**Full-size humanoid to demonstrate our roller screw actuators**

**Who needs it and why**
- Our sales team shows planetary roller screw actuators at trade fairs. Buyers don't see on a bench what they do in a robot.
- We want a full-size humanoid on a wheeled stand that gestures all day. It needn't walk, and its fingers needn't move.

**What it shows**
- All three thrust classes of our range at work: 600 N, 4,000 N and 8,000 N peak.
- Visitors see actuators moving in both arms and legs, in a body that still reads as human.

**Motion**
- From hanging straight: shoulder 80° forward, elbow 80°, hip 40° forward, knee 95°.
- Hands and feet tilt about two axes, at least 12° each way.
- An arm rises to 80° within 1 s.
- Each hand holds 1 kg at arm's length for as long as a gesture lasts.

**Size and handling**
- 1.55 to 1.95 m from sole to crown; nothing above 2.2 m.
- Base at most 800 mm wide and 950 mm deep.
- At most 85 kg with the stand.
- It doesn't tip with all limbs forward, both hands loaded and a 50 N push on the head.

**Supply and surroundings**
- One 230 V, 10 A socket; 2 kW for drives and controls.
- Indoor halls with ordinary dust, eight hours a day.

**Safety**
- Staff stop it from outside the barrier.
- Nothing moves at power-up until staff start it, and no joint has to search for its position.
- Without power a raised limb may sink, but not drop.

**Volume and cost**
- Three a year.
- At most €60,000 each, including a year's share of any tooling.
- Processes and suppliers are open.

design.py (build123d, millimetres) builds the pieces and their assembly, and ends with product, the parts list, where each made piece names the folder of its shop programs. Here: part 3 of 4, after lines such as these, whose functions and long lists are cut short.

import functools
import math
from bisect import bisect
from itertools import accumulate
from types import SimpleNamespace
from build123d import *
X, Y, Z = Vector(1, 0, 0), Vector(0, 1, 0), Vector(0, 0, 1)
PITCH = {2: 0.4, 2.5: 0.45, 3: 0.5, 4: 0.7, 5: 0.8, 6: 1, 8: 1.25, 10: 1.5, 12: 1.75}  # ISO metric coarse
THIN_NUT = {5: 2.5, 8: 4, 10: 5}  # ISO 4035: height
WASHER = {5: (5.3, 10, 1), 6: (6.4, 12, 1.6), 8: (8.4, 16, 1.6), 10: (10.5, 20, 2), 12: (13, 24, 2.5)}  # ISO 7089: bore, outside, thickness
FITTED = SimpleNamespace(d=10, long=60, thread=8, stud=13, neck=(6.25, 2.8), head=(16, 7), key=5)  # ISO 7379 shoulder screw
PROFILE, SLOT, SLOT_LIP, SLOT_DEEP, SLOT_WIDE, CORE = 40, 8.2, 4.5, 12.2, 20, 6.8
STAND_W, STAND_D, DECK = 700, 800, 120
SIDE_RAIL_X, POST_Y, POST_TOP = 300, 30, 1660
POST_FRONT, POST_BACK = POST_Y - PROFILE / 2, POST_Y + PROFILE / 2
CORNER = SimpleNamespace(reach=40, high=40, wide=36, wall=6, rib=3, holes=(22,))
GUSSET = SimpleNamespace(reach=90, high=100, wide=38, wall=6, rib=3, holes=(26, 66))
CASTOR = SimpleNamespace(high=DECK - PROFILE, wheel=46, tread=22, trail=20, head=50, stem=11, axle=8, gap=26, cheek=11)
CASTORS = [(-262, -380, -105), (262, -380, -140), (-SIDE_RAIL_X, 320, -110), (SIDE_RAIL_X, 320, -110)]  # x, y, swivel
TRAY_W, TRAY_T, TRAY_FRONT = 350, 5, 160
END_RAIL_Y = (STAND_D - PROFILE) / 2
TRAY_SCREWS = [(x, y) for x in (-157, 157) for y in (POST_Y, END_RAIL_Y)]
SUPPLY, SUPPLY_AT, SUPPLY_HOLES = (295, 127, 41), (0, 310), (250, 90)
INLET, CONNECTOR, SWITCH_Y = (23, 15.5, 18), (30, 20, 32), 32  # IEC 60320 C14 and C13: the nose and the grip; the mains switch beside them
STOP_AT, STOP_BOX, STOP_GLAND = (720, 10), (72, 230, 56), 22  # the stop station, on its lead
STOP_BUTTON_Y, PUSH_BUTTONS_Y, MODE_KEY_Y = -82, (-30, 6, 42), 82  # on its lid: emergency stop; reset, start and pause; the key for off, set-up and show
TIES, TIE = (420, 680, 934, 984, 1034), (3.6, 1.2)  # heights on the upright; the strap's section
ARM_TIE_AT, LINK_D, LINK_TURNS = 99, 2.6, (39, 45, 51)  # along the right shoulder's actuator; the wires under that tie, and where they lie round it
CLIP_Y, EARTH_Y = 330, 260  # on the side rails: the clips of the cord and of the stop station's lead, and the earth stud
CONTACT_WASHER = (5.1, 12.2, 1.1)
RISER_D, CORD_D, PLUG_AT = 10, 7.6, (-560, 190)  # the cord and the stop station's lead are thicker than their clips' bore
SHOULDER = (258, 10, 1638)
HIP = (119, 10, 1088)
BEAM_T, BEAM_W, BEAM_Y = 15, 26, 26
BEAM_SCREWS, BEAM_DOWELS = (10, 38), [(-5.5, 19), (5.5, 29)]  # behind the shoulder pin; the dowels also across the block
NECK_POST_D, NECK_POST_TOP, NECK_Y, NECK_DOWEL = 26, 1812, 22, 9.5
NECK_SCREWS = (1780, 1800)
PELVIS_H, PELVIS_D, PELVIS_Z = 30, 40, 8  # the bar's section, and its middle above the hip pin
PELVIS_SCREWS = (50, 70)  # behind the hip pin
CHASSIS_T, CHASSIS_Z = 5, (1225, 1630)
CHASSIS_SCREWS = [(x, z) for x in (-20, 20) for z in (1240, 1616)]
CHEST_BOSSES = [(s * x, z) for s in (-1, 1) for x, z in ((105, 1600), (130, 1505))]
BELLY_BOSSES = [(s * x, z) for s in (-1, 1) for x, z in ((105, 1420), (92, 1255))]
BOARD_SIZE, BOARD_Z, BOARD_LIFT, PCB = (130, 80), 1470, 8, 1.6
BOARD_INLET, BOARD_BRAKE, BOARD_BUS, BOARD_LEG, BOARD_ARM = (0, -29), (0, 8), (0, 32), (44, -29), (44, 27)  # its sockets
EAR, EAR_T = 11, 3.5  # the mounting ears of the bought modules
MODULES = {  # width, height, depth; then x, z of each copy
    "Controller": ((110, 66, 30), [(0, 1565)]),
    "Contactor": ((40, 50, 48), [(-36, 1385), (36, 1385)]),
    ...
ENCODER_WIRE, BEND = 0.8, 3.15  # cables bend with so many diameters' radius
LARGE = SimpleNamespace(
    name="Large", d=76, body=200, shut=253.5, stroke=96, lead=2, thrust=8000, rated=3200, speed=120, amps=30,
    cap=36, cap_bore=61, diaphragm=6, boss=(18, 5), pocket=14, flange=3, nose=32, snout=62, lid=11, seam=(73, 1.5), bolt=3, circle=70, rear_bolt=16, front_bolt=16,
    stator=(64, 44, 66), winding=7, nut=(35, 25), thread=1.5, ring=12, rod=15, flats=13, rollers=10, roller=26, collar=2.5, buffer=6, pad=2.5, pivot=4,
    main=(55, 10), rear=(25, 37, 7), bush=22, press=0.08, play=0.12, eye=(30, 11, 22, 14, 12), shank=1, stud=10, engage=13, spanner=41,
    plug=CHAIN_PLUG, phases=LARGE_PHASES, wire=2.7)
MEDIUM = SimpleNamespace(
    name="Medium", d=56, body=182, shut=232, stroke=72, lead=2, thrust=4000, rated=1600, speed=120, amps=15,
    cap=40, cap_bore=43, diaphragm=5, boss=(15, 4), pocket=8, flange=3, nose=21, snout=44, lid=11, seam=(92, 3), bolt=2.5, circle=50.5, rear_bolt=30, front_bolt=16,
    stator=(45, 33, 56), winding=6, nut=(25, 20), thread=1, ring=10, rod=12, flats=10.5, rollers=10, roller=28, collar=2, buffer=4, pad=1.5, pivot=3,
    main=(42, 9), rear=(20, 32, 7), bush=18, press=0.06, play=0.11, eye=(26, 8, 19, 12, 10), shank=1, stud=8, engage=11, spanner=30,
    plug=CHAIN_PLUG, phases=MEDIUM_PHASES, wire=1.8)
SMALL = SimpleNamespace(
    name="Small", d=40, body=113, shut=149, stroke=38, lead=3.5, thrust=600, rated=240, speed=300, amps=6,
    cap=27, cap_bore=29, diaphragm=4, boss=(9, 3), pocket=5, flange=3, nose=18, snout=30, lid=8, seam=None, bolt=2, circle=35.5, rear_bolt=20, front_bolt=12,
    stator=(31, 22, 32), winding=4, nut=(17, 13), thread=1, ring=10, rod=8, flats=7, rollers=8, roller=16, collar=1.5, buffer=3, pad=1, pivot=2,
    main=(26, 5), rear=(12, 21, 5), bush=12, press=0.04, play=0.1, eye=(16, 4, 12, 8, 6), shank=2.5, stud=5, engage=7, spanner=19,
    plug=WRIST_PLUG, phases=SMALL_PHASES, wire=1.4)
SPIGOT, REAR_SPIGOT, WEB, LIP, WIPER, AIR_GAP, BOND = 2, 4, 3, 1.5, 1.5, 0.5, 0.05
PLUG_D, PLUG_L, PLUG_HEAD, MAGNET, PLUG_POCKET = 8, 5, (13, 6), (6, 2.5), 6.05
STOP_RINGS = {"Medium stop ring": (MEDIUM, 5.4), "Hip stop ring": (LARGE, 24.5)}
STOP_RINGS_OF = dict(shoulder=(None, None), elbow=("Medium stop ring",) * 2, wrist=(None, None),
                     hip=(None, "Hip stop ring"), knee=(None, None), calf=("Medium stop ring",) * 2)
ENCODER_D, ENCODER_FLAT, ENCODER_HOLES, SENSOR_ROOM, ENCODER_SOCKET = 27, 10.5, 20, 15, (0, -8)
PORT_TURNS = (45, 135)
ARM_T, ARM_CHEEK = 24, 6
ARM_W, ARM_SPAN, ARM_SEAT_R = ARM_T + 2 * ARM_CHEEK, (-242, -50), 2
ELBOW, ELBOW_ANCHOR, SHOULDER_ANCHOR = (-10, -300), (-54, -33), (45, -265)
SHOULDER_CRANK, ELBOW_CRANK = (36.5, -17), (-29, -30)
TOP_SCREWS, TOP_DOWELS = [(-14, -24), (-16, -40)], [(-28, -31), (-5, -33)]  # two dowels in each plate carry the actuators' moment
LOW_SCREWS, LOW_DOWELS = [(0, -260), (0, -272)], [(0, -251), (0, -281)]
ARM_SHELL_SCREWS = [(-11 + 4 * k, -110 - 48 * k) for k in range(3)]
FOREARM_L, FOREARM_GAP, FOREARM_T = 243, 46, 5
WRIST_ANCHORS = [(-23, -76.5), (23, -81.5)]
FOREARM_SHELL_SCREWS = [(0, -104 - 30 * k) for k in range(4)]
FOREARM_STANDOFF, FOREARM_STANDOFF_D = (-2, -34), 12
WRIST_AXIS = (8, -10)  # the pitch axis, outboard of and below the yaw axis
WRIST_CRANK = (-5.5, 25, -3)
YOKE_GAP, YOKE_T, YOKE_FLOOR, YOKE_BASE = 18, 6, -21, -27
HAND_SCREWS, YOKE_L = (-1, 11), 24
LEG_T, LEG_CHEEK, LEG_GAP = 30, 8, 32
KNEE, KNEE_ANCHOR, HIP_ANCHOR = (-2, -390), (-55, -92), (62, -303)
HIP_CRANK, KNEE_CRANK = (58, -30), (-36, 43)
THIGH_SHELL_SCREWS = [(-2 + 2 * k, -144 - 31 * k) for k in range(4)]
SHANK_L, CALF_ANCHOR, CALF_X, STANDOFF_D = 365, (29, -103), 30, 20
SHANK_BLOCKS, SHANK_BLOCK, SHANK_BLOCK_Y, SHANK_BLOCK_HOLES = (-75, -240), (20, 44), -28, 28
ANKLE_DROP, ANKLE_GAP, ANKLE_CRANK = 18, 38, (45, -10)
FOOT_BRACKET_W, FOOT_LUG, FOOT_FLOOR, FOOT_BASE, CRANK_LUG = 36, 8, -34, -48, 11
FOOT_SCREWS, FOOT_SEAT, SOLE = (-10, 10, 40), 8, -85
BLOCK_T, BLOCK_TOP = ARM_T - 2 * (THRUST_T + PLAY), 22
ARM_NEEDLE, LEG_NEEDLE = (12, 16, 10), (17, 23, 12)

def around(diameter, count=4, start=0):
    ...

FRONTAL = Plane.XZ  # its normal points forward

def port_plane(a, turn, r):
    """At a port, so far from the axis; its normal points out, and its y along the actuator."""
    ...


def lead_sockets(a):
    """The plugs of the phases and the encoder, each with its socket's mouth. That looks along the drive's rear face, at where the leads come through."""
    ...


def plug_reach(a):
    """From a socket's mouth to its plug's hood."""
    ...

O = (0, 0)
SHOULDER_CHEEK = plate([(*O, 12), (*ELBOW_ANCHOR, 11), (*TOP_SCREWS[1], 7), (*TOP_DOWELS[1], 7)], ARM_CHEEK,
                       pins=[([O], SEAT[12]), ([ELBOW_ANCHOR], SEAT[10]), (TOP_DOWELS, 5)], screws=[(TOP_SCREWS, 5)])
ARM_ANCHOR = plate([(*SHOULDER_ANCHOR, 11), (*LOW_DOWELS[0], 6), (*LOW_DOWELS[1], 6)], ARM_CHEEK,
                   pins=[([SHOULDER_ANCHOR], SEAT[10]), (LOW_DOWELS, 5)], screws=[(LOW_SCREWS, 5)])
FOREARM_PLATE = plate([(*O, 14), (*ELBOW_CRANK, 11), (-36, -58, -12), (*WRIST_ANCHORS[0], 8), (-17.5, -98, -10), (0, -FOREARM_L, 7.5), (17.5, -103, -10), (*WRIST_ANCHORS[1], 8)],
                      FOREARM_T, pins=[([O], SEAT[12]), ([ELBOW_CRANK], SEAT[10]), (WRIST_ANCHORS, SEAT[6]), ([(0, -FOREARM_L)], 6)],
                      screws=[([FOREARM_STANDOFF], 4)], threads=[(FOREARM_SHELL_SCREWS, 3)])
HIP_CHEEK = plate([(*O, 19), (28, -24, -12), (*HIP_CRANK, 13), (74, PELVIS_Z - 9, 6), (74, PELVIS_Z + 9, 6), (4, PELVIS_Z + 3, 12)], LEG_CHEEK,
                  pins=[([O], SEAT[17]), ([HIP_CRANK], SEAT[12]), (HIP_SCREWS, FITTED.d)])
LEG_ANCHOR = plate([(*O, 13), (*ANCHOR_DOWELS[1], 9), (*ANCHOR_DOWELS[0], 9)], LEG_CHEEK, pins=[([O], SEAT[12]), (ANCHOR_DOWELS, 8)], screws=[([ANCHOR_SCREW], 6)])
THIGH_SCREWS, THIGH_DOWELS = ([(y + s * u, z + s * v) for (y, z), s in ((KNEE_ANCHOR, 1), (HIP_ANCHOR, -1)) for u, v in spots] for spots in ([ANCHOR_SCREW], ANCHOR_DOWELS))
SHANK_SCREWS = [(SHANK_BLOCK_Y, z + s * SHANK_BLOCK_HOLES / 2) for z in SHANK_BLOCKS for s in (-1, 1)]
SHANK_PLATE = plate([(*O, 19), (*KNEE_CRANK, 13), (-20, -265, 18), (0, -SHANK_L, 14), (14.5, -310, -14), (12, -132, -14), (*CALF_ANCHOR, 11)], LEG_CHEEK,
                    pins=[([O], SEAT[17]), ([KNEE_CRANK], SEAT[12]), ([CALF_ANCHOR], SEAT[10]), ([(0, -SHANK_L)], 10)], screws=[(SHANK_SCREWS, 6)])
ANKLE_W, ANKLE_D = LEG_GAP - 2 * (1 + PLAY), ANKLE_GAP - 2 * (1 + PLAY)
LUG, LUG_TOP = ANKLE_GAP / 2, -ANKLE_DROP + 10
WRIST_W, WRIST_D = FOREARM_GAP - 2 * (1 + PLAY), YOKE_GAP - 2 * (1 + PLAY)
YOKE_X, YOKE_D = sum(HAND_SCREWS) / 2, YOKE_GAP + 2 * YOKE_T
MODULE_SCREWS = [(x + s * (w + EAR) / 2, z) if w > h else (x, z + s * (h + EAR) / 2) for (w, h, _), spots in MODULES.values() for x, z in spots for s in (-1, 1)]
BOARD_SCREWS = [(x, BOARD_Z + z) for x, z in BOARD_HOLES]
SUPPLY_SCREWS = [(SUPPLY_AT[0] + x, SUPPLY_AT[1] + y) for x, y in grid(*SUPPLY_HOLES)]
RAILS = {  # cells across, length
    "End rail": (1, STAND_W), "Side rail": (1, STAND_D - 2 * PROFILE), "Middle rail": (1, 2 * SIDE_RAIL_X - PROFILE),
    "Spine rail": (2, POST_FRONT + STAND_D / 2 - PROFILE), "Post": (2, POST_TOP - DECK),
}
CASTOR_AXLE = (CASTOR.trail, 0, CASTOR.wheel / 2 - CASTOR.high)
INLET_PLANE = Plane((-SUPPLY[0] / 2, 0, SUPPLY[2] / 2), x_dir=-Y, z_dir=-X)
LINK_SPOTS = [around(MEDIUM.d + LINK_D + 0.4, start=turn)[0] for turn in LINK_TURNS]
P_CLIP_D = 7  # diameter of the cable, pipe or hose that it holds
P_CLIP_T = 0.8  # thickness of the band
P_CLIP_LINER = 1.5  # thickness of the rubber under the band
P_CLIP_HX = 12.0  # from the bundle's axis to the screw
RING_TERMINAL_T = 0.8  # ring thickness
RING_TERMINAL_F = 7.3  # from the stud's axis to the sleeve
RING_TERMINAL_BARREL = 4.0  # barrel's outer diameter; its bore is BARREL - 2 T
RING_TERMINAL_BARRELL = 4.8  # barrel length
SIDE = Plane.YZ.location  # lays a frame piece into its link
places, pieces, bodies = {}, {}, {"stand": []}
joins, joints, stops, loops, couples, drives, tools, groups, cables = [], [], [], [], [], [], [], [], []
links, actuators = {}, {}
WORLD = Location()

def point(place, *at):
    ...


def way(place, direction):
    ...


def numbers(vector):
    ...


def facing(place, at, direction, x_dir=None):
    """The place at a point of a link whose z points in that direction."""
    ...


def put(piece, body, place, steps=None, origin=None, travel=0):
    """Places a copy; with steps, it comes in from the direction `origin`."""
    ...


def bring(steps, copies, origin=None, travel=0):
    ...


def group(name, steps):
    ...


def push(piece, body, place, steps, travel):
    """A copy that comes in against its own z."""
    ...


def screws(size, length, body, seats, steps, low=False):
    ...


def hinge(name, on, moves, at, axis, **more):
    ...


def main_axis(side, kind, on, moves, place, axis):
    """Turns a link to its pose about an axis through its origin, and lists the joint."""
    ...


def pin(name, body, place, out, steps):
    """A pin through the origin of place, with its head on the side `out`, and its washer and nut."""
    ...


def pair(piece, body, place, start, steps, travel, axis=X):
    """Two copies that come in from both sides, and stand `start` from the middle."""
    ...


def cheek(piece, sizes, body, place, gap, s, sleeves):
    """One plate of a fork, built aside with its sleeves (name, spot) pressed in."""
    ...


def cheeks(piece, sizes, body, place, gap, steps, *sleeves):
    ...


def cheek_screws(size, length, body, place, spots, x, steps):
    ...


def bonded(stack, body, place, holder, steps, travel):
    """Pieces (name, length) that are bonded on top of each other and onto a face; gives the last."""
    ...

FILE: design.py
def actuator(a, name, on, anchor, to, crank, ball=False, ports=1):
    """One actuator between the places of its two eyes, whose x are the pins' axes; ports = -1 turns its sockets to the other side."""
    reach = crank.position - anchor.position
    z = reach.normalized()
    x = (z * way(anchor, X).dot(z) - way(anchor, X)) * ports
    base = Plane(anchor.position, x_dir=x, z_dir=z).location
    out, n = reach.length - a.shut, a.name
    rear_rings, front_rings = ([(ring, STOP_RINGS[ring][1])] if ring else [] for ring in STOP_RINGS_OF[name.split()[1]])
    rod = base * Pos(0, 0, out)
    case, rotor, ram = f"{name} case", f"{name} rotor", f"{name} rod"
    on_axis = lambda height, turn=0: base * Pos(0, 0, height) * Rot(turn, 0, 0)

    steps = []
    long_nut = put(f"{n} long nut", rotor, base, steps)
    pad = bonded([*rear_rings, (f"{n} buffer", a.buffer), (f"{n} thrust pad", a.pad)], rotor, on_axis(a.bottom), long_nut, steps, a.body)
    rollers, screw = put(f"{n} roller set", ram, rod), put(f"{n} screw rod", ram, rod)
    bring(steps, [rollers, screw], z, a.body)
    collar = bonded(front_rings, ram, rod * Pos(0, 0, a.stop - a.stroke), screw, steps, a.body)
    main = [put(f"{n} main bearing inner", rotor, on_axis(a.seat)), put(f"{n} main bearing outer", case, on_axis(a.seat))]
    bring(steps, main, z, a.shut)
    put(f"{n} retaining nut", rotor, base, steps, z, a.shut)
    magnets = put(f"{n} magnets", rotor, base, steps, -z, a.body)
    spindle = group(rotor, steps)

    steps = []
    front_cap = put(f"{n} front cap", case, base, steps)
    put(f"{n} wiper", case, on_axis(a.front - LIP - WIPER), steps, -z, a.nose + 4)
    bush = put(f"{n} guide bush", case, base, steps, -z, a.nose + 4)
    front_buffer = bonded([(f"{n} buffer", a.buffer)], case, on_axis(a.bush_start, 180), bush, steps, a.nose)
    nose = group(f"{name} nose", steps)

    steps = []
    rear_cap = put(f"{n} rear cap", case, base, steps)
    gauge = put(f"{n} strain gauge", case, on_axis(a.floor), steps, z, a.cap)
    back = group(f"{name} back", steps)

    steps = []
    housing = put(f"{n} housing", case, base, steps)
    stator = put(f"{n} stator", case, base, steps, -z, a.body)
    bring(steps, spindle, z, a.body)
    bring(steps, nose, z, a.shut)
    screws(a.bolt, a.front_bolt, case, [base * Pos(u, v, a.front_heads) for u, v in around(a.circle)], steps)
    rear = [put(f"{n} rear bearing inner", rotor, on_axis(a.tail)), put(f"{n} rear bearing outer", case, on_axis(a.tail))]
    bring(steps, rear, -z, 15)
    plug = put("Magnet plug", rotor, on_axis(a.tail), steps, -z, 15)
    magnet = put("Encoder magnet", rotor, on_axis(a.tail - PLUG_HEAD[1]), steps, -z, 6)
    put(f"{n} bearing bracket", case, base, steps, -z, 20)
    board = a.joint - REAR_SPIGOT - PCB
    put("Encoder board", case, on_axis(board), steps, -z, 10)
    seats = lambda height: [base * Pos(u, v, height) * Rot(180, 0, 0) for u, v in around(ENCODER_HOLES, 2)]
    bring(steps, [put("Drive standoff", case, seat) for seat in seats(board)], -z, 8)
    driver = put(f"{n} servo drive", case, base, steps, -z, 10)
    screws(2, 5, case, seats(a.driver), steps)
    # The phases and the encoder are plugged in on the drive's rear face, which lies open until the rear cap goes over it.
    for piece, (sizes, mouth) in zip((f"{n} phase plug", "Encoder plug"), lead_sockets(a)):
        joins.append([push(piece, case, base * mouth.location, steps, sizes.deep + 1), driver, "press"])
    bring(steps, back, -z, 24)
    screws(a.bolt, a.rear_bolt, case, [base * Pos(u, v, a.rear_heads) * Rot(180, 0, 0) for u, v in around(a.circle)], steps)
    crossed = 90 * (abs(way(crank, X).dot(x)) < 0.5)
    rod_end = (f"{n} rod end", f"{n} rod end ball")
    rear_end = ("Arm rod end", "Arm rod end ball") if on.endswith("upper arm") else rod_end
    for body, link, eye, pin_place, (ring, centre) in ((case, on, base, anchor, rear_end), (ram, to, on_axis(reach.length, 180) * Rot(0, 0, crossed), crank,
                                                                                         ("Wrist ball joint", "Wrist ball stud") if a is SMALL else rod_end)):
        end = [{"put": [put(ring, body, eye), put(centre, link, pin_place * SIDE)]}]
        put(f"Thin nut M{a.stud}", body, eye * Pos(0, 0, a.neck - THIN_NUT[a.stud]), end, way(eye, Z), a.engage + 8)
        bring(steps, group(f"{body} eye", end), way(eye, -Z), a.engage + 3)

    # The bearings' inner rings sit on k5 seats, which are drawn at their nominal size
    joins.extend([[magnets, long_nut, "glue"], [main[0], long_nut, "press"], [rear[0], long_nut, "press"], [plug, long_nut, "glue"], [magnet, plug, "glue"],
                  [stator, housing, "glue"], [bush, front_cap, "press"], [gauge, rear_cap, "glue"]])
    hinge(f"{name} swing", on, case, anchor.position, z if ball else way(anchor, X), **({"type": "ball"} if ball else {}))
    ends = [sum(length for _, length in rear_rings) - out, a.stroke - sum(length for _, length in front_rings) - out]
    joints.append({"name": f"{name} stroke", "type": "slide", "on": case, "moves": ram, "at": numbers(crank.position), "axis": numbers(z), "range": ends})
    stops.extend({"joint": f"{name} stroke", "at": end, "between": meeting} for end, meeting in zip(ends, ([screw, pad], [collar, front_buffer])))
    hinge(f"{name} spin", case, rotor, point(base, 0, 0, a.seat), z)
    loops.append({"between": [ram, to], "at": numbers(crank.position), "axis": numbers(way(crank, X)), **({"type": "ball"} if ball else {})})
    couples.append({"follows": f"{name} spin", "drive": f"{name} stroke", "ratio": -360 / a.lead, "between": [long_nut, rollers], "unit": True})
    actuators[name] = SimpleNamespace(size=a, base=base, case=case, housing=housing, motor=[stator, magnets], driver=driver)
    return group(name, steps)


def port(name, towards):
    """The mouth of an actuator's socket that looks most nearly that way."""
    unit = actuators[name]
    return max((unit.base * port_plane(unit.size, turn, unit.size.socket).location for turn in PORT_TURNS), key=lambda mouth: way(mouth, Z).dot(towards))


def plug_in(name, steps, out, last=False):
    """The plugs on both sides of an actuator; the last of a chain has a blanking plug on the side away from `out`."""
    unit = actuators[name]
    a = unit.size
    for kind, side in (("chain", out), ("blanking" if last else "chain", -out)):
        joins.append([push(f"{a.name} {kind} plug", unit.case, port(name, side), steps, plug_reach(a) + a.plug.deep), unit.driver, "press"])


def drive(joint, name, lever, **more):
    """Torque and speed of a joint from the thrust of its actuators; a pair that shares two joints pushes together."""
    # They hold near mid-range. The lever shortens towards the ends, to half at worst, and the speed rises with it
    a, count = actuators[name].size, 1 + bool(more)
    drives.append({"joint": joint, "by": actuators[name].motor, "rated": round(count * a.rated * lever / 1000, 1), "peak": round(count * a.thrust * lever / 1000, 1),
                   "speed": round(math.degrees(a.speed / lever)), **more})


def bushed(piece, body, place, bush, axes, steps):
    """A cross with a flanged bush in each end of its two bores."""
    cross = put(piece, body, place[0], steps)
    for centre, axis, width in axes:
        joins.extend([copy, cross, "press"] for copy in pair(bush, body, place[1] * Pos(centre), width / 2, steps, 14, axis))


def needles(piece, sizes, body, place, width, holder, steps):
    joins.extend([copy, holder, "press"] for copy in pair(piece, body, place, width / 2 - sizes[2] - 0.05, steps, 16))


def dowels(piece, length, body, place, spots, holder, steps):
    joins.extend([push(piece, body, facing(place, (-length / 2, *spot), X), steps, length + 2), holder, "press"] for spot in spots)


def shell_halves(piece, halves, body, place, spots, x, size, length, steps):
    for s in halves:
        put(f"{piece} {'left' if s > 0 else 'right'} half", body, place, steps, way(place, s * X), 70)
        screws(size, length, body, [facing(place, (s * x, *spot), s * X) for spot in spots], steps)


def inserts(body, seats, holder, steps):
    copies = [put("Insert M4", body, seat) for seat in seats]
    bring(steps, copies, way(seats[0], Z), 10)
    joins.extend([copy, holder, "press"] for copy in copies)  # knurled, and melted in


def arm(side, s):
    upper, fore, cross, hand = (f"{side} {part}" for part in ("upper arm", "forearm", "wrist cross", "hand"))
    out, turn = s * X, Rot(0, 0, 90 - 90 * s)
    root = Pos(s * SHOULDER[0], *SHOULDER[1:])
    u = main_axis(side, "shoulder", "stand", upper, root, -X)
    f = main_axis(side, "elbow", upper, fore, u * Pos(0, *ELBOW), -X)
    c = main_axis(side, "wrist_yaw", fore, cross, f * Pos(0, 0, -FOREARM_L), -X)
    pitch = Pos(s * WRIST_AXIS[0], 0, WRIST_AXIS[1])
    h = links[hand] = main_axis(side, "wrist_pitch", cross, hand, c * pitch, s * Y) * pitch.inverse()
    tools.append({"on": f"{side.title()} hand-1", "at": numbers(point(h, 0, 0, -90)), "payload_kg": 1})

    steps = []
    palm = put(f"{side.title()} hand", hand, h, steps)
    inserts(hand, [h * turn * Pos(x, 0, YOKE_BASE) for x in HAND_SCREWS], palm, steps)
    put("Wrist yoke", hand, h * turn * Pos(0, YOKE_D / 2, 0) * FRONTAL.location, steps, way(h, Z), 10)
    screws(4, 14, hand, [h * turn * Pos(x, 0, YOKE_FLOOR) for x in HAND_SCREWS], steps)
    inner = []
    bushed("Wrist cross", cross, (c * turn * Pos(0, WRIST_D / 2, 0) * FRONTAL.location, c), "Wrist bush", [(Vector(), X, WRIST_W), (pitch.position, Y, WRIST_D)], inner)
    bring(steps, group(cross, inner), way(h, Z), 30)
    pin("Wrist pitch pin", hand, h * pitch, -Y, steps)
    wrist = group(hand, steps)

    steps = []
    sleeves = [("Elbow thrust sleeve", O), ("Elbow eye spacer", ELBOW_CRANK), *(("Wrist eye spacer", spot) for spot in WRIST_ANCHORS)]
    bring(steps, cheek("Forearm plate", FOREARM_PLATE, fore, f, FOREARM_GAP, -1, sleeves))
    put("Forearm standoff", fore, f * Pos(-FOREARM_GAP / 2, *FOREARM_STANDOFF) * SIDE, steps, way(f, X), 10)
    bring(steps, cheek("Forearm plate", FOREARM_PLATE, fore, f, FOREARM_GAP, 1, sleeves), way(f, X), 30)
    for t in (-1, 1):
        screws(4, 12, fore, [facing(f, (t * (FOREARM_GAP / 2 + FOREARM_T), *FOREARM_STANDOFF), t * X)], steps, low=True)
    bring(steps, wrist, way(c, -Z), 30)
    pin("Wrist yaw pin", fore, c, out, steps)
    for which, spot, t in zip(("front", "rear"), WRIST_ANCHORS, (-1, 1)):
        name, eye, crank = f"{side} wrist {which} actuator", f * Pos(0, *spot), facing(h, (s * WRIST_CRANK[0], t * WRIST_CRANK[1], WRIST_CRANK[2]), Z, t * Y)
        steps.append({"put": actuator(SMALL, name, fore, eye, hand, crank, ball=True, ports=t), "path": [numbers(way(crank, X) * (YOKE_T + 1)), numbers(way(f, t * Y) * 50)]})
        pin("Wrist eye pin", fore, eye, out, steps)
        plug_in(name, steps, way(f, out), last=t < 0)
    forearm = group(fore, steps)

    steps = []
    shoulder, elbow = f"{side} shoulder actuator", f"{side} elbow actuator"
    bone = put("Arm bone", upper, u * Pos(-ARM_W / 2, 0, 0) * SIDE, steps)
    needles("Arm needle bearing", ARM_NEEDLE, upper, u * Pos(0, *ELBOW), ARM_T, bone, steps)
    dowels("Dowel 5x35", 35, upper, u, TOP_DOWELS + LOW_DOWELS, bone, steps)
    cheeks("Shoulder cheek", SHOULDER_CHEEK, upper, u, ARM_T, steps, ("Arm thrust sleeve", O), ("Arm eye spacer", ELBOW_ANCHOR))
    cheeks("Arm anchor plate", ARM_ANCHOR, upper, u, ARM_T, steps, ("Arm eye spacer", SHOULDER_ANCHOR))
    cheek_screws(5, 16, upper, u, TOP_SCREWS + LOW_SCREWS, ARM_T / 2 + ARM_CHEEK, steps)
    inner = []
    block = put("Shoulder block", "stand", root * Pos(-BLOCK_T / 2, 0, 0) * SIDE, inner)
    needles("Arm needle bearing", ARM_NEEDLE, "stand", root, BLOCK_T, block, inner)
    bring(steps, group(f"{side} shoulder block", inner), way(u, Z), 40)
    pin("Shoulder pin", upper, u, out, steps)
    eye, crank = u * Pos(0, *SHOULDER_ANCHOR), root * Pos(0, *SHOULDER_CRANK)
    bring(steps, actuator(MEDIUM, shoulder, upper, eye, "stand", crank), way(u, Y - Z / 3), 60)
    pin("Arm eye pin", upper, eye, out, steps)
    pin("Shoulder eye pin", "stand", crank, out, steps)
    if s < 0:
        unit = actuators[shoulder]
        steps.append({"put": [put("Arm tie", unit.case, unit.base * Pos(0, 0, ARM_TIE_AT))], "in_place": "tied"})
        joins.append([*steps[-1]["put"], unit.housing, "tie"])
    eye, crank = u * Pos(0, *ELBOW_ANCHOR), f * Pos(0, *ELBOW_CRANK)
    bring(steps, actuator(MEDIUM, elbow, upper, eye, fore, crank), way(u, -Y), 60)
    pin("Arm eye pin", upper, eye, out, steps)
    bring(steps, forearm, way(f, -Z), 60)
    pin("Elbow pin", fore, f, out, steps)
    pin("Elbow eye pin", fore, crank, out, steps)
    for name in (shoulder, elbow):
        plug_in(name, steps, way(u, X))
    shell_halves("Forearm shell", (-1, 1), fore, f, FOREARM_SHELL_SCREWS, FOREARM_GAP / 2 + FOREARM_T + 3, 3, 8, steps)
    shell_halves("Upper arm shell", (-1, 1) if s > 0 else (1,), upper, u, ARM_SHELL_SCREWS, ARM_W / 2 + 5, 4, 12, steps)  # the right limbs show their actuators

    drive(f"{side} shoulder", f"{side} shoulder actuator", math.hypot(*SHOULDER_CRANK))
    drive(f"{side} elbow", f"{side} elbow actuator", math.hypot(*ELBOW_CRANK))
    drive(f"{side} wrist yaw", f"{side} wrist front actuator", WRIST_CRANK[1], **{"with": f"{side} wrist pitch"})
    drive(f"{side} wrist pitch", f"{side} wrist rear actuator", WRIST_AXIS[0] - WRIST_CRANK[0], **{"with": f"{side} wrist yaw"})
    return group(f"{side} arm", steps)


def leg(side, s):
    thigh, shank, cross, foot = (f"{side} {part}" for part in ("thigh", "shank", "ankle cross", "foot"))
    out, root = s * X, Pos(s * HIP[0], *HIP[1:])
    u = main_axis(side, "hip", "stand", thigh, root, -X)
    k = main_axis(side, "knee", thigh, shank, u * Pos(0, *KNEE), X)
    c = main_axis(side, "ankle_pitch", shank, cross, k * Pos(0, 0, -SHANK_L), -X)
    roll = main_axis(side, "ankle_roll", cross, foot, c * Pos(0, 0, -ANKLE_DROP), -s * Y)
    f = links[foot] = roll * Pos(0, 0, ANKLE_DROP)

    steps, inner = [], []
    holder = put("Foot bracket", foot, f * Pos(-FOOT_BRACKET_W / 2, 0, 0) * SIDE, steps)
    joins.extend([copy, holder, "press"] for copy in pair("Ankle eye spacer", foot, f * Pos(0, *ANKLE_CRANK), FOOT_BRACKET_W / 2, steps, 14))
    bushed("Ankle cross", cross, (c * Pos(-ANKLE_W / 2, 0, 0) * SIDE, c), "Ankle bush", [(Vector(), X, ANKLE_W), (-ANKLE_DROP * Z, Y, ANKLE_D)], inner)
    bring(steps, group(cross, inner), way(f, Z), 30)
    push("Ankle roll pin", foot, facing(roll, -(LUG + FOOT_LUG) * Y, -Y), steps, 70)
    ankle = group(foot, steps)

    steps = []
    knee_sleeves = [("Leg thrust sleeve", O), ("Crank eye spacer", KNEE_CRANK)]
    bring(steps, cheek("Shank plate", SHANK_PLATE, shank, k, LEG_GAP, -1, knee_sleeves))
    spacers = [put("Shank spacer", shank, k * Pos(-LEG_GAP / 2, SHANK_BLOCK_Y, z) * SIDE) for z in SHANK_BLOCKS]
    bring(steps, [*spacers, put("Calf standoff", shank, k * Pos(-LEG_GAP / 2, *CALF_ANCHOR) * SIDE)], way(k, X), 10)
    bring(steps, cheek("Shank plate", SHANK_PLATE, shank, k, LEG_GAP, 1, knee_sleeves), way(k, X), 20)
    cheek_screws(6, 20, shank, k, SHANK_SCREWS, LEG_GAP / 2 + LEG_CHEEK, steps)
    inner = []
    shell = put("Shank shell", shank, k, inner)
    inserts(shank, [facing(k, (0, SHANK_BLOCK_Y - SHANK_BLOCK[0] / 2, z), Y) for z in SHANK_BLOCKS], shell, inner)
    bring(steps, group(f"{side} shank shell", inner), way(k, -Y), 130)  # on the finished leg, a long key reaches its lower screw between the actuators
    screws(4, 25, shank, [facing(k, (0, SHANK_BLOCK_Y + SHANK_BLOCK[0] / 2, z), Y) for z in SHANK_BLOCKS], steps)
    bring(steps, ankle, way(k, -Z), 40)
    pin("Ankle pitch pin", shank, c, out, steps)
    for which, t in (("outer", s), ("inner", -s)):
        eye, crank = k * Pos(t * CALF_X, *CALF_ANCHOR), f * Pos(t * CALF_X, *ANKLE_CRANK)
        bring(steps, actuator(MEDIUM, f"{side} calf {which} actuator", shank, eye, foot, crank, ball=True), way(f, Y), 70)
        plug_in(f"{side} calf {which} actuator", steps, way(k, out), last=t == s)
    pin("Calf pin", shank, k * Pos(0, *CALF_ANCHOR), out, steps)
    pin("Calf pin", foot, f * Pos(0, *ANKLE_CRANK), out, steps)
    put(f"{side.title()} foot", foot, f, steps, way(f, -Z), 50)
    seats = [facing(f, (0, y, FOOT_BASE - FOOT_SEAT), -Z) for y in FOOT_SCREWS]
    bring(steps, [put("Washer M6", foot, seat) for seat in seats], way(f, -Z), 35)
    screws(6, 20, foot, [seat * Pos(0, 0, WASHER[6][2]) for seat in seats], steps)
    lower = group(shank, steps)

    steps = []
    bone = put("Thigh bone", thigh, u * Pos(-LEG_T / 2, 0, 0) * SIDE, steps)
    for spot in (O, KNEE):
        needles("Leg needle bearing", LEG_NEEDLE, thigh, u * Pos(0, *spot), LEG_T, bone, steps)
    dowels("Dowel 8x45", 45, thigh, u, THIGH_DOWELS, bone, steps)
    for anchor in (u * Pos(0, *KNEE_ANCHOR), u * Pos(0, *HIP_ANCHOR) * Rot(180, 0, 0)):
        cheeks("Leg anchor plate", LEG_ANCHOR, thigh, anchor, LEG_T, steps, ("Anchor eye spacer", O))
    cheek_screws(6, 20, thigh, u, THIGH_SCREWS, LEG_T / 2 + LEG_CHEEK, steps)
    hip_crank, knee_crank = root * Pos(0, *HIP_CRANK), k * Pos(0, *KNEE_CRANK)
    for kind, spot, to, crank, t in (("hip", HIP_ANCHOR, "stand", hip_crank, 1), ("knee", KNEE_ANCHOR, shank, knee_crank, -1)):
        bring(steps, actuator(LARGE, f"{side} {kind} actuator", thigh, u * Pos(0, *spot), to, crank), way(u, t * Y), 60)
        pin("Leg eye pin", thigh, u * Pos(0, *spot), out, steps)
        plug_in(f"{side} {kind} actuator", steps, way(u, X))
    cheeks("Hip cheek", HIP_CHEEK, "stand", root, LEG_GAP, steps, ("Leg thrust sleeve", O), ("Crank eye spacer", HIP_CRANK))
    pin("Leg pin", "stand", root, out, steps)
    pin("Leg eye pin", "stand", hip_crank, out, steps)
    put("Hip block", "stand", root * Pos(-LEG_GAP / 2, 0, 0) * SIDE, steps, Z, 40)
    bring(steps, lower, way(k, -Z), 80)
    pin("Leg pin", shank, k, out, steps)
    pin("Leg eye pin", shank, knee_crank, out, steps)
    shell_halves("Thigh shell", (-1, 1) if s > 0 else (1,), thigh, u, THIGH_SHELL_SCREWS, LEG_T / 2 + 5, 4, 12, steps)

    drive(f"{side} hip", f"{side} hip actuator", HIP_CRANK[0])
    drive(f"{side} knee", f"{side} knee actuator", math.hypot(*KNEE_CRANK))
    drive(f"{side} ankle pitch", f"{side} calf outer actuator", ANKLE_CRANK[0], **{"with": f"{side} ankle roll"})
    drive(f"{side} ankle roll", f"{side} calf inner actuator", CALF_X, **{"with": f"{side} ankle pitch"})
    return group(f"{side} leg", steps)


rails = {}


def rail(name, piece, start, along, x_dir):
    rails[name] = SimpleNamespace(copy=put(piece, "stand", facing(WORLD, start, along, x_dir)), along=along, length=RAILS[piece][1], nuts=[])


def slot_nut(name, at, normal, size=8):
    """A nut in the slot of a rail, under a point of its face."""
    rails[name].nuts.append(put(f"Slot nut M{size}", "stand", facing(WORLD, Vector(at) - normal * SLOT_LIP, normal, rails[name].along)))


def bracket(piece, b, corner, u, under_u, v, under_v, steps):
    """A bracket whose legs run along u and v from a corner, each on the rail named or on a tapped piece."""
    put(piece, "stand", facing(WORLD, corner, v, u), steps, (u + v).normalized(), 30)
    for along, normal, name in ((u, v, under_u), (v, u, under_v)):
        spots = [Vector(corner) + along * hole for hole in b.holes]
        screws(8, 16, "stand", [facing(WORLD, spot + normal * b.wall, normal) for spot in spots], steps)
        for spot in spots if name else ():
            slot_nut(name, spot, normal)


def stand_and_trunk():
    z, inner, end = DECK - PROFILE / 2, SIDE_RAIL_X - PROFILE / 2, STAND_D / 2 - PROFILE
    rail("front", "End rail", (-STAND_W / 2, -END_RAIL_Y, z), X, Y)
    rail("spine", "Spine rail", (0, -end, z), Y, X)
    rail("left", "Side rail", (SIDE_RAIL_X, -end, z), Y, X)
    rail("right", "Side rail", (-SIDE_RAIL_X, -end, z), Y, X)
    rail("middle", "Middle rail", (-inner, POST_Y, z), X, Y)
    rail("rear", "End rail", (-STAND_W / 2, END_RAIL_Y, z), X, Y)
    rail("post", "Post", (0, POST_Y, DECK), Z, X)
    steps = []
    for name in rails:
        bring(steps, [f"@{name} rail"], *((Z, 50) if steps else ()))
    for s, side in ((-1, "right"), (1, "left")):
        for y, t, cross in ((-end, 1, "front"), (POST_FRONT, -1, "middle"), (POST_BACK, 1, "middle"), (end, -1, "rear")):
            bracket("Corner bracket", CORNER, (s * inner, y, z), -s * X, cross, t * Y, side, steps)
        for y, t, cross in ((-end, 1, "front"), (POST_FRONT, -1, "middle")):
            bracket("Corner bracket", CORNER, (s * PROFILE, y, z), s * X, cross, t * Y, "spine", steps)
        bracket("Gusset", GUSSET, (s * PROFILE, POST_Y, DECK), s * X, "middle", Z, "post", steps)
        bracket("Gusset", GUSSET, (s * PROFILE / 2, POST_FRONT, DECK), -Y, "spine", Z, "post", steps)
    for k, (x, y, swivel) in enumerate(CASTORS, 1):
        top, body, wheel = Pos(x, y, CASTOR.high), f"castor {k}", f"castor {k} wheel"
        fork = top * Rot(0, 0, swivel)
        slot_nut("front" if y < 0 else "left" if x > 0 else "right", top.position, -Z)
        bring(steps, [put("Castor head", "stand", top), put("Castor body", body, fork), put("Castor wheel", wheel, facing(fork, CASTOR_AXLE, Y))], -Z, 15)
        hinge(f"{body} swivel", "stand", body, top.position, Z)
        hinge(f"{body} roll", body, wheel, point(fork, CASTOR_AXLE), way(fork, Y))

    tray = []
    put("Supply tray", "stand", Pos(0, 0, DECK), tray)
    supply = put("Power supply", "stand", Pos(*SUPPLY_AT, DECK + TRAY_T), tray, Z, 10)
    screws(4, 10, "stand", [facing(WORLD, (*spot, DECK), -Z) for spot in SUPPLY_SCREWS], tray)
    bring(steps, group("supply", tray), Z, 120)
    screws(8, 16, "stand", [Pos(*spot, DECK + TRAY_T) for spot in TRAY_SCREWS], steps)
    for x, y in TRAY_SCREWS:
        slot_nut("middle" if y == POST_Y else "rear", (x, y, DECK), Z)
    joins.append([push("Cord connector", "stand", Pos(*SUPPLY_AT, DECK + TRAY_T) * INLET_PLANE.location, steps, INLET[2] + 2), supply, "press"])
    station = Pos(*STOP_AT, 0)
    bring(steps, [put("Stop station", "stand", station), put("Stop button", "stand", station * Pos(0, STOP_BUTTON_Y, STOP_BOX[2] + 14))], Z, 10)

    legs, stud = 2 * P_CLIP_T + 0.2, Pos(-SIDE_RAIL_X, EARTH_Y, DECK)
    for s, side in ((-1, "right"), (1, "left")):
        clip = Pos(s * SIDE_RAIL_X, CLIP_Y, DECK) * Rot(0, 0, -90)
        eye = clip * Pos(P_CLIP_HX, 0, 0)
        bring(steps, [put(f"Cord clip {part}", "stand", clip) for part in ("band", "liner")], Z, 10)
        push("Washer M5", "stand", eye * Pos(0, 0, legs), steps, 10)
        screws(5, 12, "stand", [eye * Pos(0, 0, legs + WASHER[5][2])], steps)
        slot_nut(side, eye.position, Z, 5)
    push("Contact washer", "stand", stud, steps, 10)
    bring(steps, [put(name, "stand", stud * Pos(0, 0, CONTACT_WASHER[2])) for name in ("Earth terminal", "Earth terminal sleeve")], Z, 10)
    screws(5, 12, "stand", [stud * Pos(0, 0, CONTACT_WASHER[2] + RING_TERMINAL_T)], steps)
    slot_nut("right", stud.position, Z, 5)
    put("Mains plug", "stand", Pos(PLUG_AT[0] - 44, PLUG_AT[1], 13), steps, Z, 10)

    pelvis = HIP[2] + PELVIS_Z
    put("Pelvis bar", "stand", Pos(0, POST_BACK + PELVIS_D / 2, pelvis - PELVIS_H / 2), steps, Y, 10)
    for x, t in ((x, t) for x in (-PROFILE / 2, PROFILE / 2) for t in (-1, 1)):
        bracket("Corner bracket", CORNER, (x, POST_BACK, pelvis + t * PELVIS_H / 2), Y, None, t * Z, "post", steps)
    steps.append({"put": [put("Tie", "stand", Pos(0, POST_Y, height)) for height in TIES], "in_place": "tied"})
    joins.extend([copy, rails["post"].copy, "tie"] for copy in steps[-1]["put"])
    yoke = []
    beam = put("Shoulder beam", "stand", Pos(0, BEAM_Y, POST_TOP), yoke)
    joins.append([push("Dowel 3x12", "stand", Pos(NECK_DOWEL, NECK_Y, POST_TOP + BEAM_T - 6), yoke, 8), beam, "press"])
    joins.extend([push("Dowel 5x20", "stand", facing(WORLD, (s * SHOULDER[0] + x, SHOULDER[1] + y, POST_TOP + 13), -Z), yoke, 15), beam, "press"]
                 for s in (-1, 1) for x, y in BEAM_DOWELS)
    push("Neck post", "stand", Pos(0, NECK_Y, POST_TOP + BEAM_T), yoke, 10)
    screws(6, 25, "stand", [facing(WORLD, (0, NECK_Y, POST_TOP), -Z)], yoke)  # its head lies in the upright's void
    bring(steps, group("shoulders", yoke), Z, 12)
    screws(8, 35, "stand", [Pos(s * PROFILE / 2, POST_Y, POST_TOP + BEAM_T) for s in (-1, 1)], steps)
    chassis = Pos(0, POST_FRONT, 0) * FRONTAL.location
    face = links["chassis"] = chassis * Pos(0, 0, CHASSIS_T)
    push("Chassis plate", "stand", chassis, steps, 10)
    screws(8, 16, "stand", [face * Pos(*spot) for spot in CHASSIS_SCREWS], steps)
    for x, z in CHASSIS_SCREWS:
        slot_nut("post", (x, POST_FRONT, z), -Y)
    bring(steps, [put(name, "stand", face * Pos(*spot)) for name, (_, spots) in MODULES.items() for spot in spots], -Y, 10)
    screws(4, 8, "stand", [face * Pos(*spot, EAR_T) for spot in MODULE_SCREWS], steps)
    bring(steps, [put("Board standoff", "stand", face * Pos(*spot)) for spot in BOARD_SCREWS], -Y, 10)
    push("Distribution board", "stand", face * Pos(0, BOARD_Z, BOARD_LIFT), steps, 10)
    screws(3, 6, "stand", [face * Pos(*spot, BOARD_LIFT + PCB) for spot in BOARD_SCREWS], steps)

    for side, s in LIMBS:
        bring(steps, leg(side, s), s * X, 30)
        seats = [facing(WORLD, (s * (HIP[0] + LEG_GAP / 2 + LEG_CHEEK), HIP[1] + y, pelvis), s * X) for y in PELVIS_SCREWS]
        bring(steps, [put("Fitted screw", "stand", seat) for seat in seats], s * X, FITTED.long + FITTED.stud + 2)
    for side, s in LIMBS:
        bring(steps, arm(side, s), -Z, 20)
        screws(6, 25, "stand", [Pos(s * SHOULDER[0], SHOULDER[1] + y, POST_TOP + BEAM_T) for y in BEAM_SCREWS], steps)

    for part, spots in (("Belly", BELLY_BOSSES), ("Chest", CHEST_BOSSES)):
        inner = []
        shell = put(f"{part} front", "stand", WORLD, inner)
        inserts("stand", [facing(WORLD, (x, POST_FRONT - CHASSIS_T, z), Y) for x, z in spots], shell, inner)
        bring(steps, group(part.lower(), inner), -Y, 160)
        put(f"{part} back", "stand", WORLD, steps, Y, 130)
        screws(4, 18, "stand", [facing(WORLD, (x, POST_FRONT + 5, z), Y) for x, z in spots], steps)
    inner = []
    joins.append([put("Head", "stand", WORLD, inner), put("Visor", "stand", WORLD, inner, -Y, 150), "glue"])
    bring(steps, group("head", inner), Z, 50)
    screws(4, 12, "stand", [facing(WORLD, (0, NECK_Y + NECK_POST_D / 2 + 4, z), Y) for z in NECK_SCREWS], steps)
    for name, r in rails.items():
        group(f"{name} rail", [{"put": [r.copy]}, {"put": r.nuts, "from": numbers(r.along), "travel": r.length}])
    return groups + steps


LIMBS = (("left", 1), ("right", -1))


# ---------------------------------------------------------------- cables

LEG_CABLE, ARM_CABLE, WRIST_CABLE, CALF_LINK, SIGNAL, POWER, BUS_PAIR = 6, 4.5, 3.8, 4.5, 3, 4.4, 1.6
ELBOW_BIGHT, KNEE_BIGHT = {1: (-27, 46, -290), -1: (-24, 62, -306)}, {1: (-42, 74, 4), -1: (-42, 100, 2)}
SERVICE_LOOP = [(38, -16, -14), (40, 10, -12), (40, 24, -30), (40, 18, -52), (34, -6, -76), (30, -4, -112)]  # hangs out of the bare right shoulder
CALF_LOOP = [(6, 82, -244), (46, 78, -244)]  # hangs behind the calf, so that each actuator may roll on its eyes
HIP_LOOP = [(-52, -58, -12), (-26, -82, -30), (22, -82, -32), (54, -46, -22), (58, -18, 14), (37, -18, 14)]  # the left leg's bus pair, round its thigh
LINK_WIRES = ((LINK_D, 0, "red rubber"), (LINK_D, -2.8, "black rubber"), (BUS_PAIR, 2.3, "dark grey rubber"))  # loose wires, and where they lie in a plug
HIP_PAIR, GAUGE_LEAD = 2.2, 0.8

def cable(d, *corners, finish="black rubber"):
    """Straight runs between corners (body, point), joined by bends of a little over three diameters."""
    spots = [at for _, at in corners]
    ways = [(b - a).normalized() for a, b in zip(spots, spots[1:])]
    through = [(corners[0][0], spots[0], ways[0])]
    for (body, at), before, after in zip(corners[1:], ways, ways[1:]):
        back = BEND * d * math.tan(math.radians(before.get_angle(after)) / 2)
        through += [(body, at - before * back, before), (body, at + after * back, after)]
    through.append((corners[-1][0], spots[-1], ways[-1]))
    cables.append({"d": d, "finish": finish, "through": [[body, numbers(at), numbers(along)] for body, at, along in through]})


def on(link, *spots, s=1):
    """Corners that are tied to a link; s mirrors them for a right limb."""
    return [(link, point(links.get(link, WORLD), s * x, y, z)) for x, y, z in spots]


def socket(name, towards, end, run, beside=0):
    """One end of the plug that looks most nearly that way, and a corner further along the actuator; end is 1 towards the rod."""
    unit = actuators[name]
    (_, long, thick), mouth = unit.size.plug.hood, port(name, towards)
    return [(unit.case, point(mouth, beside, end * (long / 2 + y), plug_reach(unit.size) + thick / 2)) for y in (0, run)]


def inner_leads(unit):
    """From the stator, the encoder board and the strain gauges to the servo drive."""
    a = unit.size
    lead = lambda d, colour, *spots: cable(d, *[(unit.case, point(unit.base, *spot)) for spot in spots], finish=f"{colour} rubber")
    (phases, phase_end), (encoder, encoder_end) = ((plug, mouth.origin + mouth.z_dir * plug.grip) for plug, mouth in lead_sockets(a))
    r, winding, board = a.cap_bore / 2 - 1, a.stack - a.stator[2] - a.winding, a.joint - REAR_SPIGOT - PCB
    for k, colour in zip((-1, 0, 1), ("yellow", "blue", "red")):  # the three phases, in FEP: 2.5, 1 and 0.5 mm2 by the actuator's size
        x = k * phases.pitch
        lead(a.wire, colour, (x, a.leads_y, winding), (x, a.leads_y, phase_end.Z), (x, phase_end.Y, phase_end.Z))
    for s, colour in ((-1, "red"), (1, "grey")):  # the supply's pair and the signals
        x, y = s * encoder.pitch, ENCODER_SOCKET[1]
        lead(ENCODER_WIRE, colour, (x, y, board), (x, y, encoder_end.Z), (x, encoder_end.Y, encoder_end.Z))
        # The gauges' leads lie coiled in the rear cap, so that they can be plugged in while it is held off.
        low, rise = a.floor + 0.3 + GAUGE_LEAD / 2, (a.driver - a.floor - 0.3 - GAUGE_LEAD) / 5
        lead(GAUGE_LEAD, colour, (0.6 * s, 3 - r, low), *[(s * x, y, low + rise * k) for k, (x, y) in enumerate(around(2 * r, 12, -60)[:5], 1)])


def on_board(spot, s=1, rise=30):
    return [("stand", point(links["chassis"], s * spot[0], BOARD_Z + spot[1], BOARD_LIFT + PCB + z)) for z in (0, rise)]


def terminal(name, across, front, k=0):
    """A terminal of a module, and a corner in front of it."""
    (_, _, depth), spots = MODULES[name]
    return [("stand", point(links["chassis"], spots[k][0] + across, spots[k][1], z)) for z in (depth + 6, front)]


def wire_arm(side, s):
    upper, fore = f"{side} upper arm", f"{side} forearm"
    u, f = (way(links[link], s * X) for link in (upper, fore))
    elbow, shoulder, front, rear = (f"{side} {name} actuator" for name in ("elbow", "shoulder", "wrist front", "wrist rear"))
    cable(ARM_CABLE, *on_board(BOARD_ARM, s), *on("stand", (84, -35, 1540), (84, -16, 1650), (150, 0, 1612), s=s),
          *on(upper, (-29.5, -17, -2), s=s), *socket(elbow, -u, -1, 14)[::-1])
    for (d, beside, finish), spot in zip(LINK_WIRES, (LINK_SPOTS[1], LINK_SPOTS[2], LINK_SPOTS[0])):
        if s > 0:
            run = socket(elbow, u, 1, 12, beside) + on(upper, (28 + beside, -21, -168), (28 + beside, 15, -192))
        else:
            unit = actuators[shoulder]
            run = socket(elbow, u, -1, 10, -beside) + on(upper, *[(x + beside, y, z) for x, y, z in SERVICE_LOOP], s=s)
            run += [(unit.case, point(unit.base, *spot, ARM_TIE_AT + z)) for z in (14, -16)]
        cable(d, *run, *socket(shoulder, u, 1, 8, s * beside)[::-1], finish=finish)
    cable(WRIST_CABLE, *socket(shoulder, -u, -1, 8), *on(upper, (-29, 16, -268), ELBOW_BIGHT[s], s=s), *on(fore, (-14, 34, -12), s=s), *socket(rear, -f, -1, 20)[::-1])
    cable(WRIST_CABLE, *socket(rear, f, -1, 48), *socket(front, f, -1, 44)[::-1])


def wire_leg(side, s):
    thigh, shank = f"{side} thigh", f"{side} shank"
    u, k = (way(links[link], s * X) for link in (thigh, shank))
    knee, hip, inner, outer = (f"{side} {name} actuator" for name in ("knee", "hip", "calf inner", "calf outer"))
    cable(LEG_CABLE, *on_board(BOARD_LEG, s), *on("stand", (96, -35, 1398), (116, -22, 1290), (116, -22, 1215), (62, -40, 1150), s=s),
          *on(thigh, (-35, -24, 0), (-36, -22, -70), s=s), *socket(knee, -u, -1, 16, 1.5 * s)[::-1])
    bus = on_board((BOARD_LEG[0] + 7, BOARD_LEG[1]), s, 20) + on("stand", (102, -25, 1400), (122, -14, 1290), (122, -14, 1225), s=s)
    if s > 0:
        cable(HIP_PAIR, *bus, *on("stand", (36, -44, 1150), (30, -44, 1098)), *on(thigh, *HIP_LOOP), *socket(knee, u, -1, 20)[::-1])
    else:
        cable(HIP_PAIR, *bus, *on("stand", (-40, -52, 1160), (22, -40, 1110), (-8, -30, 1130), (-60, -40, 1109)), *on(thigh, (-32, -32, -8), (-33, -30, -70), s=s),
              *socket(knee, -u, -1, 16, -3.2 * s)[::-1])
    cable(LEG_CABLE, *socket(knee, u, 1, 34), *socket(hip, u, 1, 42)[::-1])
    cable(CALF_LINK, *socket(hip, -u, -1, 12), *on(thigh, (-37, 24, -335), s=s), *on(shank, KNEE_BIGHT[s], (-58, 62, -70), s=s), *socket(inner, -k, -1, 20)[::-1])
    for d, beside, finish in LINK_WIRES:
        loop = on(shank, *[(x, y + beside, z) for x, y, z in CALF_LOOP], s=s)
        cable(d, *socket(inner, k, 1, 24, -s * beside), *loop, *socket(outer, k, 1, 24, -s * beside)[::-1], finish=finish)


def wire_up():
    end, front, high = SUPPLY[0] / 2, SUPPLY_AT[1] - SUPPLY[1] / 2, DECK + TRAY_T + SUPPLY[2] / 2
    clipped, lug = DECK + P_CLIP_T + P_CLIP_LINER + P_CLIP_D / 2, DECK + CONTACT_WASHER[2] + RING_TERMINAL_BARREL / 2
    riser, lead, lying = -PROFILE - RISER_D / 2 - 0.2, PROFILE + CORD_D / 2 + 0.2, DECK + TRAY_T + CORD_D / 2 + 0.2
    cable(CORD_D, *on("stand", (-end - CONNECTOR[2], SUPPLY_AT[1], high), (-215, SUPPLY_AT[1], high), (-258, CLIP_Y, clipped), (-345, CLIP_Y, clipped),
                      (-392, 385, 112), (-425, 375, 20), (-480, 300, CORD_D / 2), (PLUG_AT[0] + 30, PLUG_AT[1], 13), (*PLUG_AT, 13)))
    cable(SIGNAL, *on("stand", (-end, EARTH_Y, high), (-190, EARTH_Y, high), (-240, EARTH_Y, lug), (RING_TERMINAL_F + RING_TERMINAL_BARRELL - 0.8 - SIDE_RAIL_X, EARTH_Y, lug)), finish="green rubber")
    # The supply cable and the stop station's lead come down between the feet, where the toes don't pass.
    cable(RISER_D, *on("stand", (riser, front, high), (riser, 150, high), (riser, 100, 225), (riser, 68, 300), (riser, POST_Y, 390), (riser, POST_Y, 1150),
                       (riser, -78, 1210), (-46, -88, 1385)), terminal("Contactor", -10, 0)[0])
    gland = (STOP_AT[0], STOP_AT[1] + STOP_BOX[1] / 2 + STOP_GLAND, STOP_BOX[2] / 3)
    cable(CORD_D, *on("stand", gland, (gland[0], gland[1] + 40, gland[2]), (640, 300, CORD_D / 2), (450, CLIP_Y, CORD_D / 2), (360, CLIP_Y, clipped), (245, CLIP_Y, clipped),
                      (195, front - 12, lying), (lead, front - 12, lying), (lead, 120, lying), (lead, 66, 260), (lead, POST_Y, 380),
                      (lead, POST_Y, 1160), (lead, -70, 1185)), *terminal("Terminal block", 0, 75)[::-1])
    cable(SIGNAL, *terminal("Terminal block", -9, 66), *terminal("Safety relay", 12, 74)[::-1])
    cable(SIGNAL, *terminal("Terminal block", 9, 84), *terminal("Controller", 44, 70)[::-1])
    for t, finish in ((1, "red rubber"), (-1, "black rubber")):
        beside = lambda corners, x: [(body, at + Vector(x * t, 0, 2.3 * t)) for body, at in corners]
        cable(POWER, *beside(terminal("Contactor", 11, 78) + terminal("Contactor", -10, 78, 1)[::-1], 0), finish=finish)
        cable(POWER, *beside(terminal("Contactor", 8, 72, 1) + terminal("Precharge unit", -4, 72)[::-1], 0), finish=finish)
        cable(POWER, *beside(terminal("Precharge unit", 4, 82) + on_board(BOARD_INLET, rise=76)[::-1], 2.3), finish=finish)
    cable(SIGNAL, *terminal("Contactor", 4, 66), ("stand", point(links["chassis"], -18, 1360, 66)), *terminal("Fuse holder", -3, 66)[::-1])
    cable(SIGNAL, *terminal("Fuse holder", 3, 64), *terminal("Converter", -18, 64)[::-1])
    cable(SIGNAL, *terminal("Safety relay", -22, 72), *terminal("Controller", -45, 72)[::-1])
    cable(SIGNAL, *terminal("Converter", -6, 72), *terminal("Safety relay", 20, 72)[::-1])
    cable(SIGNAL, *terminal("Converter", 18, 92), *terminal("Controller", 30, 90)[::-1])
    for k in range(2):
        cable(SIGNAL, *terminal("Safety relay", -16 + 12 * k, 75 + 5 * k), *terminal("Contactor", -2 + 2 * k, 68 + 12 * k, k)[::-1])
    cable(SIGNAL, *terminal("Controller", 0, 50), *on_board(BOARD_BUS, rise=40)[::-1])
    cable(LEG_CABLE, *terminal("Brake unit", 0, 90), *on_board(BOARD_BRAKE, rise=80)[::-1])
    for side, s in LIMBS:
        wire_arm(side, s)
        wire_leg(side, s)
    for unit in actuators.values():
        inner_leads(unit)

# ---------------------------------------------------------------- list of pieces

PAINT, BRIGHT, BLACK = "#c9c9b9 paint", "aluminium", "#22232b anodised"


def made(name, material, finish, folder=None, **more):
    pieces[name] = {"folder": folder or name.lower().replace(" ", "_"), "material": material, "finish": finish, **more}


def bought(name, what, material, finish, grams, *threads):
    pieces[name] = {"bought": what, "material": material, "finish": finish, "grams": grams, **({"threads": list(threads)} if threads else {})}


def thread(male, d, start, end, pitch=None, at=(0, 0)):
    return {"male": male, "d": d, "pitch": pitch or PITCH[d], "from": [*at, start], "to": [*at, end]}
